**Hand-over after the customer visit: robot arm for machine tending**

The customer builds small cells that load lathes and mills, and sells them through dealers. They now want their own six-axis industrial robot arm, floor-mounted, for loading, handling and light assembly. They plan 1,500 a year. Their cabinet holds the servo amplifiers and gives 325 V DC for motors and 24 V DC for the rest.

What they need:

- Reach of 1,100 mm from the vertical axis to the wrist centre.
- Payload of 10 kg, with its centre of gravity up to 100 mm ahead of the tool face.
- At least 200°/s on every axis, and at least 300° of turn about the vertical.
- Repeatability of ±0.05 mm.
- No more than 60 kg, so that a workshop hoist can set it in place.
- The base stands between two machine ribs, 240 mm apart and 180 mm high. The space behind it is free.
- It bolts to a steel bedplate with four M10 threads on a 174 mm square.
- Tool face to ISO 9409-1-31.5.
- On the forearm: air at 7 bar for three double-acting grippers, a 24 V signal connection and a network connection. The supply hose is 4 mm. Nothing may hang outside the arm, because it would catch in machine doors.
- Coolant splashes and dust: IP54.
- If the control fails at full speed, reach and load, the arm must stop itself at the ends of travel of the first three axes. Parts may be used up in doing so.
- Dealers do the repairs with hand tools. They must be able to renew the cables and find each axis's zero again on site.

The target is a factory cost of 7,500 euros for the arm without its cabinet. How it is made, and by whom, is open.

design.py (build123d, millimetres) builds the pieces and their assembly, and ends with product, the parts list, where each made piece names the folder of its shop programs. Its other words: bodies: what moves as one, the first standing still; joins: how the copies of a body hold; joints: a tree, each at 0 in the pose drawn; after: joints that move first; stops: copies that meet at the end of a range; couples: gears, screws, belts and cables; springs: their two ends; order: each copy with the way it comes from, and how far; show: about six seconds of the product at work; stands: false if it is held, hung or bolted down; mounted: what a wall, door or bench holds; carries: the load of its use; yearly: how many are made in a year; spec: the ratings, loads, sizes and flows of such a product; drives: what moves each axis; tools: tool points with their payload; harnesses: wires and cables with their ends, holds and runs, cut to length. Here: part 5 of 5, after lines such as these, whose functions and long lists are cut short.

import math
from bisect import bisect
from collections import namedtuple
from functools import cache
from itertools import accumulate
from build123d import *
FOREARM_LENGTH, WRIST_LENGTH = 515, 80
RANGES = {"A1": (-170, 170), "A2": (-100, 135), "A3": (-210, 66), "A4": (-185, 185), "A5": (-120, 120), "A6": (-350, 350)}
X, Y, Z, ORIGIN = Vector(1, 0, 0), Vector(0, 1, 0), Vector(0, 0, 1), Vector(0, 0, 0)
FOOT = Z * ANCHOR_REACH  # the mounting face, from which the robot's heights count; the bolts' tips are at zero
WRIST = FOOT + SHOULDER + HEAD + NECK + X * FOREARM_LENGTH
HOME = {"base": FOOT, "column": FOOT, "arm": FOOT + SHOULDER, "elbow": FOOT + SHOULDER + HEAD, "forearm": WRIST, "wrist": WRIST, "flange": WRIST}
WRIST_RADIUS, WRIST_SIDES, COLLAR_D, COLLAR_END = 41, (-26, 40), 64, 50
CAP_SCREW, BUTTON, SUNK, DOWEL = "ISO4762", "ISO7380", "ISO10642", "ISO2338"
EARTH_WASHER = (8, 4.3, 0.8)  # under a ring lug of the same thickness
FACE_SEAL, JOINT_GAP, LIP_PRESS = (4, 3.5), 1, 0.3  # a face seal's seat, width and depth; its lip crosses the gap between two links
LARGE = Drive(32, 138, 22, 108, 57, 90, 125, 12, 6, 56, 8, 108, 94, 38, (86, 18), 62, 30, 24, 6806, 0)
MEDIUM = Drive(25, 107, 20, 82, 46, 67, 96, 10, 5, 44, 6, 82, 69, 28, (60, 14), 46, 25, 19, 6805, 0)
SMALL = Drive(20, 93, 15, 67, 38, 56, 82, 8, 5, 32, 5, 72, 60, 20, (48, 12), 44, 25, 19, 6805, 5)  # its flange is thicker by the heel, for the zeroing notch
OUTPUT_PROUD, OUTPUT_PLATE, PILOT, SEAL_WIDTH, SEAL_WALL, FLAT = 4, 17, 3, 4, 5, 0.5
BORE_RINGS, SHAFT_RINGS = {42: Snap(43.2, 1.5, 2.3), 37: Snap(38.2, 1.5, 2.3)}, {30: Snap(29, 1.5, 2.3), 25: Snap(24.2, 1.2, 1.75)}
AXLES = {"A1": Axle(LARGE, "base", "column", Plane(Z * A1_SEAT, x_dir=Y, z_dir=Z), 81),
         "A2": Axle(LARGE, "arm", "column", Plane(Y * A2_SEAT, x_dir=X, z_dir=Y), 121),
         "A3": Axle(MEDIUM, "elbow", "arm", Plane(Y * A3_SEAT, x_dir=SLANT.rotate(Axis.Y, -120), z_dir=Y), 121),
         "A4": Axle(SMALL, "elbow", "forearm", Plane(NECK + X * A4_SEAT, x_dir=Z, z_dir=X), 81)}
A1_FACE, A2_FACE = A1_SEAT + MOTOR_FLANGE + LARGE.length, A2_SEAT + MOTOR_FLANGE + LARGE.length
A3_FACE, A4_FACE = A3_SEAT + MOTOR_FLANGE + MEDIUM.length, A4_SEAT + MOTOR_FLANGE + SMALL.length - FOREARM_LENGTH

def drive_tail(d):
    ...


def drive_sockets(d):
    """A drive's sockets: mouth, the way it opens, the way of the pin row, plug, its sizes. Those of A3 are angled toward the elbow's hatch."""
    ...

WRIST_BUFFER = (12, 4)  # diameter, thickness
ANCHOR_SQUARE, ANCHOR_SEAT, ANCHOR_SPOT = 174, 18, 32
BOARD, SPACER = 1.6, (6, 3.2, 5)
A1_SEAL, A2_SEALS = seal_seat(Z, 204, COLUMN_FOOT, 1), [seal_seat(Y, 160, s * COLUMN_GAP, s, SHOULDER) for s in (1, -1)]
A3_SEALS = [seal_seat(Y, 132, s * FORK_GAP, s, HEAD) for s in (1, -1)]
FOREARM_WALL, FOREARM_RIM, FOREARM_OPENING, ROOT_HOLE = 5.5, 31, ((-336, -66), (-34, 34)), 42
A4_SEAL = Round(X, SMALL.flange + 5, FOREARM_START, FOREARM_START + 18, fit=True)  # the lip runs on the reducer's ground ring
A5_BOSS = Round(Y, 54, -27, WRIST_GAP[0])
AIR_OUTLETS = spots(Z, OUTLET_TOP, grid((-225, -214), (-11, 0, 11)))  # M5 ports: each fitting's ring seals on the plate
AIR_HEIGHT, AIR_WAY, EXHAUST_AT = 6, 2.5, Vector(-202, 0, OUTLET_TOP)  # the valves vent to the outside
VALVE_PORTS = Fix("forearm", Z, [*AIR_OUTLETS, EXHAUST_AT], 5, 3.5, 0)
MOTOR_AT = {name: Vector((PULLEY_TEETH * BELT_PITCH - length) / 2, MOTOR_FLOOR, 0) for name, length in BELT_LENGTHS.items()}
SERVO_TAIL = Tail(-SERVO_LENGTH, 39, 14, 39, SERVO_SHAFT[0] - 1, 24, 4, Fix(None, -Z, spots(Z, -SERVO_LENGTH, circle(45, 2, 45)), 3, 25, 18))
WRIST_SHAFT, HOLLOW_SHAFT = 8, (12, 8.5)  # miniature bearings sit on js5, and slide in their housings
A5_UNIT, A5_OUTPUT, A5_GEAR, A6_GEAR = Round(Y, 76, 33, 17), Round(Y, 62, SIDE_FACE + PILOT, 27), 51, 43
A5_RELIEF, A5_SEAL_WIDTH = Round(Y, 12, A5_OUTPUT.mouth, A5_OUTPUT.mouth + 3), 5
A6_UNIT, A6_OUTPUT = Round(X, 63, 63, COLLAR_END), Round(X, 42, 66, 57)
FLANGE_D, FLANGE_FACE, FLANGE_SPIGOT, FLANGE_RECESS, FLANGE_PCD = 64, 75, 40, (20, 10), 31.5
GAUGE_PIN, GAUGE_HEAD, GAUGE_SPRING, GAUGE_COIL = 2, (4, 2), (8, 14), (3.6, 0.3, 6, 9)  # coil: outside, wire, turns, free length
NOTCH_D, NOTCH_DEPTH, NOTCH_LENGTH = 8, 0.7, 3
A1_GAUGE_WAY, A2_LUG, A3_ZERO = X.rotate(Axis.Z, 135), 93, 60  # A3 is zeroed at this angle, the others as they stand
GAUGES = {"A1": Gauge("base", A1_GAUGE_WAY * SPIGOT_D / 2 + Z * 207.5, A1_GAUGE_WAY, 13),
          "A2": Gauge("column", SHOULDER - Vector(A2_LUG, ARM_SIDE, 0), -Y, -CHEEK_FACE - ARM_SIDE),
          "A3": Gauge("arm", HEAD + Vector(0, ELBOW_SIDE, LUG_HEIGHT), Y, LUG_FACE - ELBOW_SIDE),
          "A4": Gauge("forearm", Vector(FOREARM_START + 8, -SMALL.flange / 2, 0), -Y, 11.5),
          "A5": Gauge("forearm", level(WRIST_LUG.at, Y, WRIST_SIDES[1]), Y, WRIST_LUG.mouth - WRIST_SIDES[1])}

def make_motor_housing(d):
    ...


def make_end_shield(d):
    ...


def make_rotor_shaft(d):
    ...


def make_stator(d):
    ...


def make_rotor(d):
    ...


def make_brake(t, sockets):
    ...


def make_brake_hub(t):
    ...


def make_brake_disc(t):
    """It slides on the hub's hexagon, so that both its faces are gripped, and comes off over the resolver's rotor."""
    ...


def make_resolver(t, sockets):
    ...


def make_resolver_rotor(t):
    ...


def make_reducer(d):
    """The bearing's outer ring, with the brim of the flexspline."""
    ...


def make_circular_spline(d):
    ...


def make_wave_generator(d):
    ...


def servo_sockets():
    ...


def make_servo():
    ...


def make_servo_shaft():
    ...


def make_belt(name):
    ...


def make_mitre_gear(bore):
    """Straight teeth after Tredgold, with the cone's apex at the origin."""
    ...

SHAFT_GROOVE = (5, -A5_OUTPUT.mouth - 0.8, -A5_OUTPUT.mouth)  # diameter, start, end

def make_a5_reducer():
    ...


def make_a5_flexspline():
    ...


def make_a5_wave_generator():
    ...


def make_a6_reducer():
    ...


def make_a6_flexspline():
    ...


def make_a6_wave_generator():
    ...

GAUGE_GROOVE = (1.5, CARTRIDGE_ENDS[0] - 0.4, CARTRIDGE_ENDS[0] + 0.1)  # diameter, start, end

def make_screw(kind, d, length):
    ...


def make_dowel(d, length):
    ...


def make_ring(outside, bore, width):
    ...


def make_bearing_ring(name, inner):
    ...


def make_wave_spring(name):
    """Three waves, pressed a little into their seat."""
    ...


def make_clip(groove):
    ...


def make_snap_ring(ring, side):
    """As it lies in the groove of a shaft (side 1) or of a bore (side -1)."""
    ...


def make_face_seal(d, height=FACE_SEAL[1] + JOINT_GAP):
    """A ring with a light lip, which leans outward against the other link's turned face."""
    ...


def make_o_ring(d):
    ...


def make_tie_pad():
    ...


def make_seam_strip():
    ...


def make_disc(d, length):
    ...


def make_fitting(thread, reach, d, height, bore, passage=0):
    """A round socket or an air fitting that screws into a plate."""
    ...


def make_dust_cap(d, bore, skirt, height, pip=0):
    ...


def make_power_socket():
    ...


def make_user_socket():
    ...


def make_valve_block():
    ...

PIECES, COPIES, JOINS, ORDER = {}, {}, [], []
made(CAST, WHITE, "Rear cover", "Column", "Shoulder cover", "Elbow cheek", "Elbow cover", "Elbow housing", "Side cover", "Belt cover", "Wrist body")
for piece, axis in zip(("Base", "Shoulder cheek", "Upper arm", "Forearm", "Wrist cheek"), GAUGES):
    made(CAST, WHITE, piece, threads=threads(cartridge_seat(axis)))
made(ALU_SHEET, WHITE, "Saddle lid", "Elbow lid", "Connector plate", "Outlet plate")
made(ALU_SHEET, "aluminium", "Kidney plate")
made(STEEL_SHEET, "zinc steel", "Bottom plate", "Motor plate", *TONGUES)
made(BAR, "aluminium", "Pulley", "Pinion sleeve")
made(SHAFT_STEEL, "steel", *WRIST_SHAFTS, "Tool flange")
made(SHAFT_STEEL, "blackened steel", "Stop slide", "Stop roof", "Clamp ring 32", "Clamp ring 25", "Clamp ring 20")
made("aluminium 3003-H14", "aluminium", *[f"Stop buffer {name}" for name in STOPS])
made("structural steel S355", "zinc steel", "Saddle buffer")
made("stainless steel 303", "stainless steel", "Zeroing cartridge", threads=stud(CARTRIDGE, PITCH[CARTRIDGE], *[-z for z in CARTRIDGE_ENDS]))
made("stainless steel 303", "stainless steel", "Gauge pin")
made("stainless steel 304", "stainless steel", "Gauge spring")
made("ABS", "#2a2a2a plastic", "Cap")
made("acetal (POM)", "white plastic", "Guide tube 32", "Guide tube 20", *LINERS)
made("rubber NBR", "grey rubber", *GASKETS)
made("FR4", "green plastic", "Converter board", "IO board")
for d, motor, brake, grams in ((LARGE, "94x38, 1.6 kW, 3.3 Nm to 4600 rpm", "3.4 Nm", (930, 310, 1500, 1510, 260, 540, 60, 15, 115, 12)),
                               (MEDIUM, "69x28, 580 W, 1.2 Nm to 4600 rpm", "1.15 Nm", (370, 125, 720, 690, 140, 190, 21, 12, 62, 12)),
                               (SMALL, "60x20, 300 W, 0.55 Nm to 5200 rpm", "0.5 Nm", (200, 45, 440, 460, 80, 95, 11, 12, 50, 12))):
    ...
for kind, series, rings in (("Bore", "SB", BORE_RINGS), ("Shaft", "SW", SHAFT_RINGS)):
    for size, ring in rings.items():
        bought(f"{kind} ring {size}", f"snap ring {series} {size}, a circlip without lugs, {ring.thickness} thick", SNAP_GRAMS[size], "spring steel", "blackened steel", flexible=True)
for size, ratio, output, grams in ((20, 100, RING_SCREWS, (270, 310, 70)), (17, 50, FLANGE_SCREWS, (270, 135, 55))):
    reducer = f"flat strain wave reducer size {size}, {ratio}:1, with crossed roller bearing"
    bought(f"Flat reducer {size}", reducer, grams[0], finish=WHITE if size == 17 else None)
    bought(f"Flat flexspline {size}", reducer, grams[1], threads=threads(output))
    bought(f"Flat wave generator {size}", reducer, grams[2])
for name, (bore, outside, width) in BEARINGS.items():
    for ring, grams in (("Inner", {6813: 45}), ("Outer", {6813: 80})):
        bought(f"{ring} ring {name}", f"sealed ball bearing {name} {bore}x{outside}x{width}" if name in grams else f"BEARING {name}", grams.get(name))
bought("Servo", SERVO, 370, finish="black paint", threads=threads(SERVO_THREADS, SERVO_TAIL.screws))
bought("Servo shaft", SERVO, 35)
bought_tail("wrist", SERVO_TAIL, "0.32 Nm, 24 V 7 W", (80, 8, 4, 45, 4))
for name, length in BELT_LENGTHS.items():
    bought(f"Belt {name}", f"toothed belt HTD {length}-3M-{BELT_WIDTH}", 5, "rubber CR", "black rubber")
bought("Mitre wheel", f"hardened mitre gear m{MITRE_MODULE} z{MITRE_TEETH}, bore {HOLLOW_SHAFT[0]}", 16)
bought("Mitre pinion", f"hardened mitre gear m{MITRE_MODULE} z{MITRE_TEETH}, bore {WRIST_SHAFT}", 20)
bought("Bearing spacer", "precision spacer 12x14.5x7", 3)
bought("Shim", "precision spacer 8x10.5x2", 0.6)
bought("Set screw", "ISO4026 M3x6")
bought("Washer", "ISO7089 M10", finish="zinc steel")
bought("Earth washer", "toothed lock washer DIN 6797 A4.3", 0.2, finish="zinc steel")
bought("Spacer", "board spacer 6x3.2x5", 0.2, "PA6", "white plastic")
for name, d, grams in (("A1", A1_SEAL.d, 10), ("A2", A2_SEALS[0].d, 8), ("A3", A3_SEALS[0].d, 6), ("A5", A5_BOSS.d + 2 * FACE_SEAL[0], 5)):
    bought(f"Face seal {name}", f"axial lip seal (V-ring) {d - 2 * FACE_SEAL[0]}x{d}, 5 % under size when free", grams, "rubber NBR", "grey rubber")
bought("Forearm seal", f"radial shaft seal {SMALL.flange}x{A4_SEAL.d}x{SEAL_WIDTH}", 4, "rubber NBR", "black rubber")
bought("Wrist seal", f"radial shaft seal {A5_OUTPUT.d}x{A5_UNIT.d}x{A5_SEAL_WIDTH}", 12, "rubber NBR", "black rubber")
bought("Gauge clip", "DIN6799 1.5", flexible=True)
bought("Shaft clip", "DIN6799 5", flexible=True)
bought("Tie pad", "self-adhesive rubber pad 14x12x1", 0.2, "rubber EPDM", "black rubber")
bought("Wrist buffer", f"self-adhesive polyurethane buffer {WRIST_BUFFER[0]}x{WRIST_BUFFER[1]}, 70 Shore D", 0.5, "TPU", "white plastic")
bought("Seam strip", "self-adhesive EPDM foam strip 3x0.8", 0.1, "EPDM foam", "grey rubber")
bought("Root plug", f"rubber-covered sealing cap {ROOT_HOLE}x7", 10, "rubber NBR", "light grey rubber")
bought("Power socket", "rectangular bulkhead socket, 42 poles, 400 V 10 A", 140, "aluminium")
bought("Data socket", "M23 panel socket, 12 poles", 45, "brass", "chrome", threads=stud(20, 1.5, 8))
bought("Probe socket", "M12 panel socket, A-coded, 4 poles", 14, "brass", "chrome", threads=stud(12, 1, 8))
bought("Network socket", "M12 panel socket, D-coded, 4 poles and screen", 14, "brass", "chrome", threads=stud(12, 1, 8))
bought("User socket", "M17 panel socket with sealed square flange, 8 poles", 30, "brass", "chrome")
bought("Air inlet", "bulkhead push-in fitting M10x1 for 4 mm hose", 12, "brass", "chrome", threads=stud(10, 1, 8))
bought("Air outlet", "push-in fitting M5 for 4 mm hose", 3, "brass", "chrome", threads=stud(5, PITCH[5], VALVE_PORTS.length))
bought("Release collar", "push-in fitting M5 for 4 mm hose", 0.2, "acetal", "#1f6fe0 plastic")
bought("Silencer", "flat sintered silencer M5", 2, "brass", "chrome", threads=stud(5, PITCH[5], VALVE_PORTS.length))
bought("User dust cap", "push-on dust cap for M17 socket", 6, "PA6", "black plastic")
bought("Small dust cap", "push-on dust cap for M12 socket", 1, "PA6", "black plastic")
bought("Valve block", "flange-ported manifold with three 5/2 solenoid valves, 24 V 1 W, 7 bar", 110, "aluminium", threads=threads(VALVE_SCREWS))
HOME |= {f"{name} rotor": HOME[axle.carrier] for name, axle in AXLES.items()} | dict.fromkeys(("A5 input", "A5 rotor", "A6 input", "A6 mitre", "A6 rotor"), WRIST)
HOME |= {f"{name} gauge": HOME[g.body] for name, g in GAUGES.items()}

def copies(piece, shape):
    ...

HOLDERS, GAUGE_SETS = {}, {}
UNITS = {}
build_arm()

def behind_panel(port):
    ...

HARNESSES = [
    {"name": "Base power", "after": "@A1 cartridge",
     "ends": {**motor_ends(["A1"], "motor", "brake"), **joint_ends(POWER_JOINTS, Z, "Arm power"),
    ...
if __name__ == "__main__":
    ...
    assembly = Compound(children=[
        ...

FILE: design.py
        *copies("Reducer 32", make_reducer(LARGE)),  # Reducer 32
        *copies("Wave generator 32", make_wave_generator(LARGE)),  # Wave generator 32
        *copies("Wave spring 6806", make_wave_spring(6806)),  # Wave spring 6806
        *copies("O-ring 32", make_o_ring(LARGE)),  # O-ring 32
        *copies("Shaft seal 30", make_ring(LARGE.shaft + 2 * SEAL_WALL, LARGE.shaft, SEAL_WIDTH)),  # Shaft seal 30
        *copies("Motor housing 25", make_motor_housing(MEDIUM)),  # Motor housing 25
        *copies("End shield 25", make_end_shield(MEDIUM)),  # End shield 25
        *copies("Rotor shaft 25", make_rotor_shaft(MEDIUM)),  # Rotor shaft 25
        *copies("Stator 25", make_stator(MEDIUM)),  # Stator 25
        *copies("Rotor 25", make_rotor(MEDIUM)),  # Rotor 25
        *copies("Reducer 25", make_reducer(MEDIUM)),  # Reducer 25
        *copies("Wave generator 25", make_wave_generator(MEDIUM)),  # Wave generator 25
        *copies("Wave spring 6805", make_wave_spring(6805)),  # Wave spring 6805
        *copies("O-ring 25", make_o_ring(MEDIUM)),  # O-ring 25
        *copies("Shaft seal 25", make_ring(SMALL.shaft + 2 * SEAL_WALL, SMALL.shaft, SEAL_WIDTH)),  # Shaft seal 25
        *copies("Motor housing 20", make_motor_housing(SMALL)),  # Motor housing 20
        *copies("End shield 20", make_end_shield(SMALL)),  # End shield 20
        *copies("Rotor shaft 20", make_rotor_shaft(SMALL)),  # Rotor shaft 20
        *copies("Stator 20", make_stator(SMALL)),  # Stator 20
        *copies("Rotor 20", make_rotor(SMALL)),  # Rotor 20
        *copies("Reducer 20", make_reducer(SMALL)),  # Reducer 20
        *copies("Wave generator 20", make_wave_generator(SMALL)),  # Wave generator 20
        *copies("O-ring 20", make_o_ring(SMALL)),  # O-ring 20
        *copies("Circular spline 32", make_circular_spline(LARGE)),  # Circular spline 32
        *copies("Brake 32", make_brake(drive_tail(LARGE), drive_sockets(LARGE))),  # Brake 32
        *copies("Brake hub 32", make_brake_hub(drive_tail(LARGE))),  # Brake hub 32
        *copies("Brake disc 32", make_brake_disc(drive_tail(LARGE))),  # Brake disc 32
        *copies("Resolver 32", make_resolver(drive_tail(LARGE), drive_sockets(LARGE))),  # Resolver 32
        *copies("Resolver rotor 32", make_resolver_rotor(drive_tail(LARGE))),  # Resolver rotor 32
        *copies("Circular spline 25", make_circular_spline(MEDIUM)),  # Circular spline 25
        *copies("Brake 25", make_brake(drive_tail(MEDIUM), drive_sockets(MEDIUM))),  # Brake 25
        *copies("Brake hub 25", make_brake_hub(drive_tail(MEDIUM))),  # Brake hub 25
        *copies("Brake disc 25", make_brake_disc(drive_tail(MEDIUM))),  # Brake disc 25
        *copies("Resolver 25", make_resolver(drive_tail(MEDIUM), drive_sockets(MEDIUM))),  # Resolver 25
        *copies("Resolver rotor 25", make_resolver_rotor(drive_tail(MEDIUM))),  # Resolver rotor 25
        *copies("Circular spline 20", make_circular_spline(SMALL)),  # Circular spline 20
        *copies("Brake 20", make_brake(drive_tail(SMALL), drive_sockets(SMALL))),  # Brake 20
        *copies("Brake hub 20", make_brake_hub(drive_tail(SMALL))),  # Brake hub 20
        *copies("Brake disc 20", make_brake_disc(drive_tail(SMALL))),  # Brake disc 20
        *copies("Resolver 20", make_resolver(drive_tail(SMALL), drive_sockets(SMALL))),  # Resolver 20
        *copies("Resolver rotor 20", make_resolver_rotor(drive_tail(SMALL))),  # Resolver rotor 20
        *copies("Brake wrist", make_brake(SERVO_TAIL, servo_sockets())),  # Brake wrist
        *copies("Brake hub wrist", make_brake_hub(SERVO_TAIL)),  # Brake hub wrist
        *copies("Brake disc wrist", make_brake_disc(SERVO_TAIL)),  # Brake disc wrist
        *copies("Resolver wrist", make_resolver(SERVO_TAIL, servo_sockets())),  # Resolver wrist
        *copies("Resolver rotor wrist", make_resolver_rotor(SERVO_TAIL)),  # Resolver rotor wrist
        *copies("Flat reducer 20", make_a5_reducer()),  # Flat reducer 20
        *copies("Flat flexspline 20", make_a5_flexspline()),  # Flat flexspline 20
        *copies("Flat wave generator 20", make_a5_wave_generator()),  # Flat wave generator 20
        *copies("Flat reducer 17", make_a6_reducer()),  # Flat reducer 17
        *copies("Flat flexspline 17", make_a6_flexspline()),  # Flat flexspline 17
        *copies("Flat wave generator 17", make_a6_wave_generator()),  # Flat wave generator 17
        *copies("Inner ring 686", make_bearing_ring(686, inner=True)),  # Inner ring 686
        *copies("Outer ring 686", make_bearing_ring(686, inner=False)),  # Outer ring 686
        *copies("Inner ring 6813", make_bearing_ring(6813, inner=True)),  # Inner ring 6813
        *copies("Outer ring 6813", make_bearing_ring(6813, inner=False)),  # Outer ring 6813
        *copies("Inner ring 6806", make_bearing_ring(6806, inner=True)),  # Inner ring 6806
        *copies("Outer ring 6806", make_bearing_ring(6806, inner=False)),  # Outer ring 6806
        *copies("Inner ring 6805", make_bearing_ring(6805, inner=True)),  # Inner ring 6805
        *copies("Outer ring 6805", make_bearing_ring(6805, inner=False)),  # Outer ring 6805
        *copies("Inner ring 6801", make_bearing_ring(6801, inner=True)),  # Inner ring 6801
        *copies("Outer ring 6801", make_bearing_ring(6801, inner=False)),  # Outer ring 6801
        *copies("Inner ring 688", make_bearing_ring(688, inner=True)),  # Inner ring 688
        *copies("Outer ring 688", make_bearing_ring(688, inner=False)),  # Outer ring 688
        *copies("Servo", make_servo()),  # Servo
        *copies("Servo shaft", make_servo_shaft()),  # Servo shaft
        *copies("Belt A5", make_belt("A5")),  # Belt A5
        *copies("Belt A6", make_belt("A6")),  # Belt A6
        *copies("Mitre wheel", make_mitre_gear(HOLLOW_SHAFT[0])),  # Mitre wheel
        *copies("Mitre pinion", make_mitre_gear(WRIST_SHAFT)),  # Mitre pinion
        *copies("Bearing spacer", make_ring(14.5, 12.1, 7)),  # Bearing spacer
        *copies("Shim", make_ring(10.5, 8.1, 2)),  # Shim
        *copies("Set screw", make_screw("ISO4026", 3, 6)),  # Set screw
        *copies("Washer", make_ring(20, 10.5, 2)),  # Washer
        *copies("Earth washer", make_ring(*EARTH_WASHER)),  # Earth washer
        *copies("Spacer", make_ring(*SPACER)),  # Spacer
        *copies("Face seal A1", make_face_seal(A1_SEAL.d)),  # Face seal A1
        *copies("Face seal A2", make_face_seal(A2_SEALS[0].d)),  # Face seal A2
        *copies("Face seal A3", make_face_seal(A3_SEALS[0].d)),  # Face seal A3
        *copies("Face seal A5", make_face_seal(A5_BOSS.d + 2 * FACE_SEAL[0], WRIST_SIDES[0] - A5_BOSS.floor)),  # Face seal A5
        *copies("Forearm seal", make_ring(A4_SEAL.d, SMALL.flange, SEAL_WIDTH)),  # Forearm seal
        *copies("Wrist seal", make_ring(A5_UNIT.d, A5_OUTPUT.d, A5_SEAL_WIDTH)),  # Wrist seal
        *copies("Gauge clip", make_clip(GAUGE_GROOVE[0])),  # Gauge clip
        *copies("Shaft clip", make_clip(SHAFT_GROOVE[0])),  # Shaft clip
        *copies("Bore ring 42", make_snap_ring(BORE_RINGS[42], -1)),  # Bore ring 42
        *copies("Bore ring 37", make_snap_ring(BORE_RINGS[37], -1)),  # Bore ring 37
        *copies("Shaft ring 30", make_snap_ring(SHAFT_RINGS[30], 1)),  # Shaft ring 30
        *copies("Shaft ring 25", make_snap_ring(SHAFT_RINGS[25], 1)),  # Shaft ring 25
        *copies("Tie pad", make_tie_pad()),  # Tie pad
        *copies("Wrist buffer", make_disc(*WRIST_BUFFER)),  # Wrist buffer
        *copies("Seam strip", make_seam_strip()),  # Seam strip
        *copies("Root plug", make_disc(ROOT_HOLE, 7)),  # Root plug
        *copies("Power socket", make_power_socket()),  # Power socket
        *copies("Data socket", make_fitting(20, 8, 25, 14, 19)),  # Data socket
        *copies("Probe socket", make_fitting(12, 8, 15, 14, 9)),  # Probe socket
        *copies("Network socket", make_fitting(12, 8, 15, 14, 10)),  # Network socket
        *copies("User socket", make_user_socket()),  # User socket
        *copies("Air inlet", make_fitting(10, 8, 13, 12, 4, AIR_WAY)),  # Air inlet
        *copies("Air outlet", make_fitting(5, VALVE_PORTS.length, 9, AIR_HEIGHT, 4, AIR_WAY)),  # Air outlet
        *copies("Release collar", make_ring(9, 4, 1.5)),  # Release collar
        *copies("Silencer", make_fitting(5, VALVE_PORTS.length, 8, AIR_HEIGHT, 5, AIR_WAY)),  # Silencer
        *copies("User dust cap", make_dust_cap(20.5, 18, 12, 13, pip=3)),  # User dust cap
        *copies("Small dust cap", make_dust_cap(15.4, 14, 2.5, 3.5)),  # Small dust cap
        *copies("Valve block", make_valve_block()),  # Valve block
        *copies("Button screw M2.5x6", make_screw(BUTTON, 2.5, 6)),  # Button screw M2.5x6
        *copies("Button screw M3x5", make_screw(BUTTON, 3, 5)),  # Button screw M3x5
        *copies("Button screw M3x6", make_screw(BUTTON, 3, 6)),  # Button screw M3x6
        *copies("Button screw M3x8", make_screw(BUTTON, 3, 8)),  # Button screw M3x8
        *copies("Button screw M3x10", make_screw(BUTTON, 3, 10)),  # Button screw M3x10
        *copies("Button screw M4x10", make_screw(BUTTON, 4, 10)),  # Button screw M4x10
        *copies("Button screw M4x12", make_screw(BUTTON, 4, 12)),  # Button screw M4x12
        *copies("Button screw M5x25", make_screw(BUTTON, 5, 25)),  # Button screw M5x25
        *copies("Dowel 3x8", make_dowel(3, 8)),  # Dowel 3x8
        *copies("Dowel 4x10", make_dowel(4, 10)),  # Dowel 4x10
        *copies("Dowel 5x10", make_dowel(5, 10)),  # Dowel 5x10
        *copies("Dowel 6x16", make_dowel(6, 16)),  # Dowel 6x16
        *copies("Dowel 10x20", make_dowel(10, 20)),  # Dowel 10x20
        *copies("Dowel 12x35", make_dowel(12, 35)),  # Dowel 12x35
        *copies("Dowel 16x40", make_dowel(16, 40)),  # Dowel 16x40
        *copies("Screw M3x8", make_screw(CAP_SCREW, 3, 8)),  # Screw M3x8
        *copies("Screw M3x10", make_screw(CAP_SCREW, 3, 10)),  # Screw M3x10
        *copies("Screw M3x12", make_screw(CAP_SCREW, 3, 12)),  # Screw M3x12
        *copies("Screw M3x16", make_screw(CAP_SCREW, 3, 16)),  # Screw M3x16
        *copies("Screw M3x20", make_screw(CAP_SCREW, 3, 20)),  # Screw M3x20
        *copies("Screw M3x25", make_screw(CAP_SCREW, 3, 25)),  # Screw M3x25
        *copies("Screw M3x30", make_screw(CAP_SCREW, 3, 30)),  # Screw M3x30
        *copies("Screw M4x6", make_screw(CAP_SCREW, 4, 6)),  # Screw M4x6
        *copies("Screw M4x8", make_screw(CAP_SCREW, 4, 8)),  # Screw M4x8
        *copies("Screw M4x12", make_screw(CAP_SCREW, 4, 12)),  # Screw M4x12
        *copies("Screw M4x16", make_screw(CAP_SCREW, 4, 16)),  # Screw M4x16
        *copies("Screw M4x20", make_screw(CAP_SCREW, 4, 20)),  # Screw M4x20
        *copies("Screw M4x30", make_screw(CAP_SCREW, 4, 30)),  # Screw M4x30
        *copies("Screw M4x35", make_screw(CAP_SCREW, 4, 35)),  # Screw M4x35
        *copies("Screw M5x20", make_screw(CAP_SCREW, 5, 20)),  # Screw M5x20
        *copies("Screw M5x25", make_screw(CAP_SCREW, 5, 25)),  # Screw M5x25
        *copies("Screw M5x35", make_screw(CAP_SCREW, 5, 35)),  # Screw M5x35
        *copies("Screw M6x16", make_screw(CAP_SCREW, 6, 16)),  # Screw M6x16
        *copies("Screw M6x40", make_screw(CAP_SCREW, 6, 40)),  # Screw M6x40
        *copies("Screw M8x20", make_screw(CAP_SCREW, 8, 20)),  # Screw M8x20
        *copies("Screw M10x30", make_screw(CAP_SCREW, 10, 30)),  # Screw M10x30
        *copies("Sunk screw M3x8", make_screw(SUNK, 3, 8)),  # Sunk screw M3x8
        *copies("Sunk screw M3x10", make_screw(SUNK, 3, 10)),  # Sunk screw M3x10
    ])


# ================================================================ product
def hinge(name, on, moves, at, axis):
    return {"name": name, "type": "hinge", "on": on, "moves": moves, "at": at, "axis": axis, **({"range": RANGES[name]} if name in RANGES else {})}


def reduced(follows, drive, ratio, wave, output):
    return {"follows": follows, "drive": drive, "ratio": ratio, "between": [wave, output], "unit": True}


def gauge_point(name, along):
    g = GAUGES[name]
    return HOME[g.body] + g.at + g.way * along


RATINGS = {"A1": (200, 395, 300), "A2": (280, 459, 225), "A3": (108, 217, 225), "A4": (33, 96, 381), "A5": (22, 57, 311), "A6": (11, 23, 492)}  # rated and peak N m, degrees a second
NOTCHED = {"A1": "Column-1", "A2": "Upper arm-1", "A3": "Elbow housing-1", "A4": UNITS["A4"]["Motor housing"], "A5": "Wrist body-1"}
GAUGE_TRAVEL = JOINT_GAP + NOTCH_DEPTH

# Rated is the lower of the motor's torque x ratio x 0.75 (0.7 at the wrist) and the gear's highest mean torque (217, 281, 140, 61, 34 and 18 N m).
# Peak is the gear's repeated peak. At top speed the motors run at 4050, 4540, 4540, 5140, 5240 and 4100 rpm, with no more than 275 V of back-EMF.

product = {
    "name": "Six-axis industrial robot arm, 1,100 mm reach, 10 kg",
    "yearly": 1500,
    "pieces": PIECES,
    "bodies": {body: [f"{piece}-{k + 1}" for piece, placed in COPIES.items() for k, (on, _) in enumerate(placed) if on == body] for body in HOME},
    "joins": JOINS,  # glue on a round seat is retaining compound; dowels, seals and the root plug are drawn without their oversize
    "joints": [
        hinge("A1", "base", "column", FOOT + Z * A1_FACE, Z),
        hinge("A2", "column", "arm", HOME["arm"], Y),
        hinge("A3", "arm", "elbow", HOME["elbow"], Y),
        hinge("A4", "elbow", "forearm", WRIST + X * A4_FACE, X),
        hinge("A5", "forearm", "wrist", WRIST, Y),
        hinge("A6", "wrist", "flange", WRIST + X * A6_OUTPUT.mouth, X),
        *[hinge(f"{name} rotor", a.carrier, f"{name} rotor", HOME[a.carrier] + a.seat.origin, a.seat.z_dir) for name, a in AXLES.items()],
        hinge("A5 input", "forearm", "A5 input", WRIST, Y),
        hinge("A6 input", "wrist", "A6 input", WRIST, X),
        hinge("A6 mitre", "wrist", "A6 mitre", WRIST, -Y),
        hinge("A5 rotor", "forearm", "A5 rotor", WRIST + MOTOR_AT["A5"], Y),
        hinge("A6 rotor", "forearm", "A6 rotor", WRIST + MOTOR_AT["A6"], -Y),
        *[{"name": f"{name} gauge", "type": "slide", "on": g.body, "moves": f"{name} gauge", "at": gauge_point(name, GAUGE_SPRING[0]), "axis": -g.way, "range": (0, GAUGE_TRAVEL),
           **({"after": {"A3": A3_ZERO}} if name == "A3" else {})} for name, g in GAUGES.items()]],
    "stops": [{"joint": f"{name} gauge", "at": at, "between": pair} for name, c in GAUGE_SETS.items()
              for at, pair in ((0, [c["clip"], c["cartridge"]]), (GAUGE_TRAVEL, [c["pin"], NOTCHED[name]]))],
    "springs": [{"copy": c["spring"], "from": [GAUGES[name].body, gauge_point(name, GAUGE_SPRING[0])], "to": [f"{name} gauge", gauge_point(name, GAUGE_SPRING[1])]}
                for name, c in GAUGE_SETS.items()],
    "couples": [
        *[reduced(f"{name} rotor", name, a.ratio * (-1 if name in ("A2", "A3") else 1), UNITS[name]["Wave generator"], UNITS[name]["Output"]) for name, a in AXLES.items()],
        reduced("A5 input", "A5", 101, "Flat wave generator 20-1", "Flat reducer 20-1"),
        reduced("A6 input", "A6", -50, "Flat wave generator 17-1", "Flat flexspline 17-1"),
        # Tilting A5 also turns the mitre pair, and so A6 by a fiftieth, which the controller cancels; a couple has one driver only
        {"follows": "A6 mitre", "drive": "A6 input", "ratio": -1, "between": ["Mitre wheel-1", "Mitre pinion-1"]},
        *[{"follows": f"{name} rotor", "drive": drive, "between": [UNITS[name]["driver"], UNITS[name]["driven"]], "belt": f"Belt {name}-1"} for name, drive in (("A5", "A5 input"), ("A6", "A6 mitre"))]],
    "drives": [{"joint": name, "by": [UNITS[name]["Stator"], UNITS[name]["Rotor"]], "rated": rated, "peak": peak, "speed": speed, "brake": True, **({"with": "A5"} if name == "A6" else {})}
               for name, (rated, peak, speed) in RATINGS.items()],
    "tools": [{"on": "Tool flange-1", "at": WRIST + X * WRIST_LENGTH, "payload_kg": 10}],
    "harnesses": HARNESSES,
    "order": ORDER,  # screws go in with threadlocker, and cheeks, drive seats and sockets with liquid sealant
    "show": [
        {"move": {"A1": -70, "A2": 35, "A3": 5, "A5": 50}, "seconds": 1.2},
        {"move": {"A2": 58, "A3": 8, "A5": 24, "A6": -90}, "seconds": 0.8},
        {"move": {"A2": 10, "A3": -10, "A5": 90}, "seconds": 0.8},
        {"move": {"A1": 100, "A2": 25, "A3": -20, "A4": 90, "A5": -45, "A6": 180}, "seconds": 1.5},
        {"move": {"A2": 55, "A3": -5, "A4": 0, "A5": 40, "A6": 270}, "seconds": 1},
        {"move": dict.fromkeys(RANGES, 0), "seconds": 1.3}],
    "stands": False,
    "mounted": ["Base-1", *UNITS["anchors"]],
    "carries": [{"on": ["Tool flange-1"], "newtons": 100}],
    "spec": {"grams": 54000, "ip": 54, "mates": [["Tool flange-1", f"PCD {FLANGE_PCD}"], ["Base-1", f"holes {ANCHOR_SQUARE}"]],
             "flows": [{"of": "air", "bar": 7, "in": behind_panel("air") - X * 16, "out": WRIST + AIR_OUTLETS[0] + Z * 2, "bore": AIR_WAY}]},
}
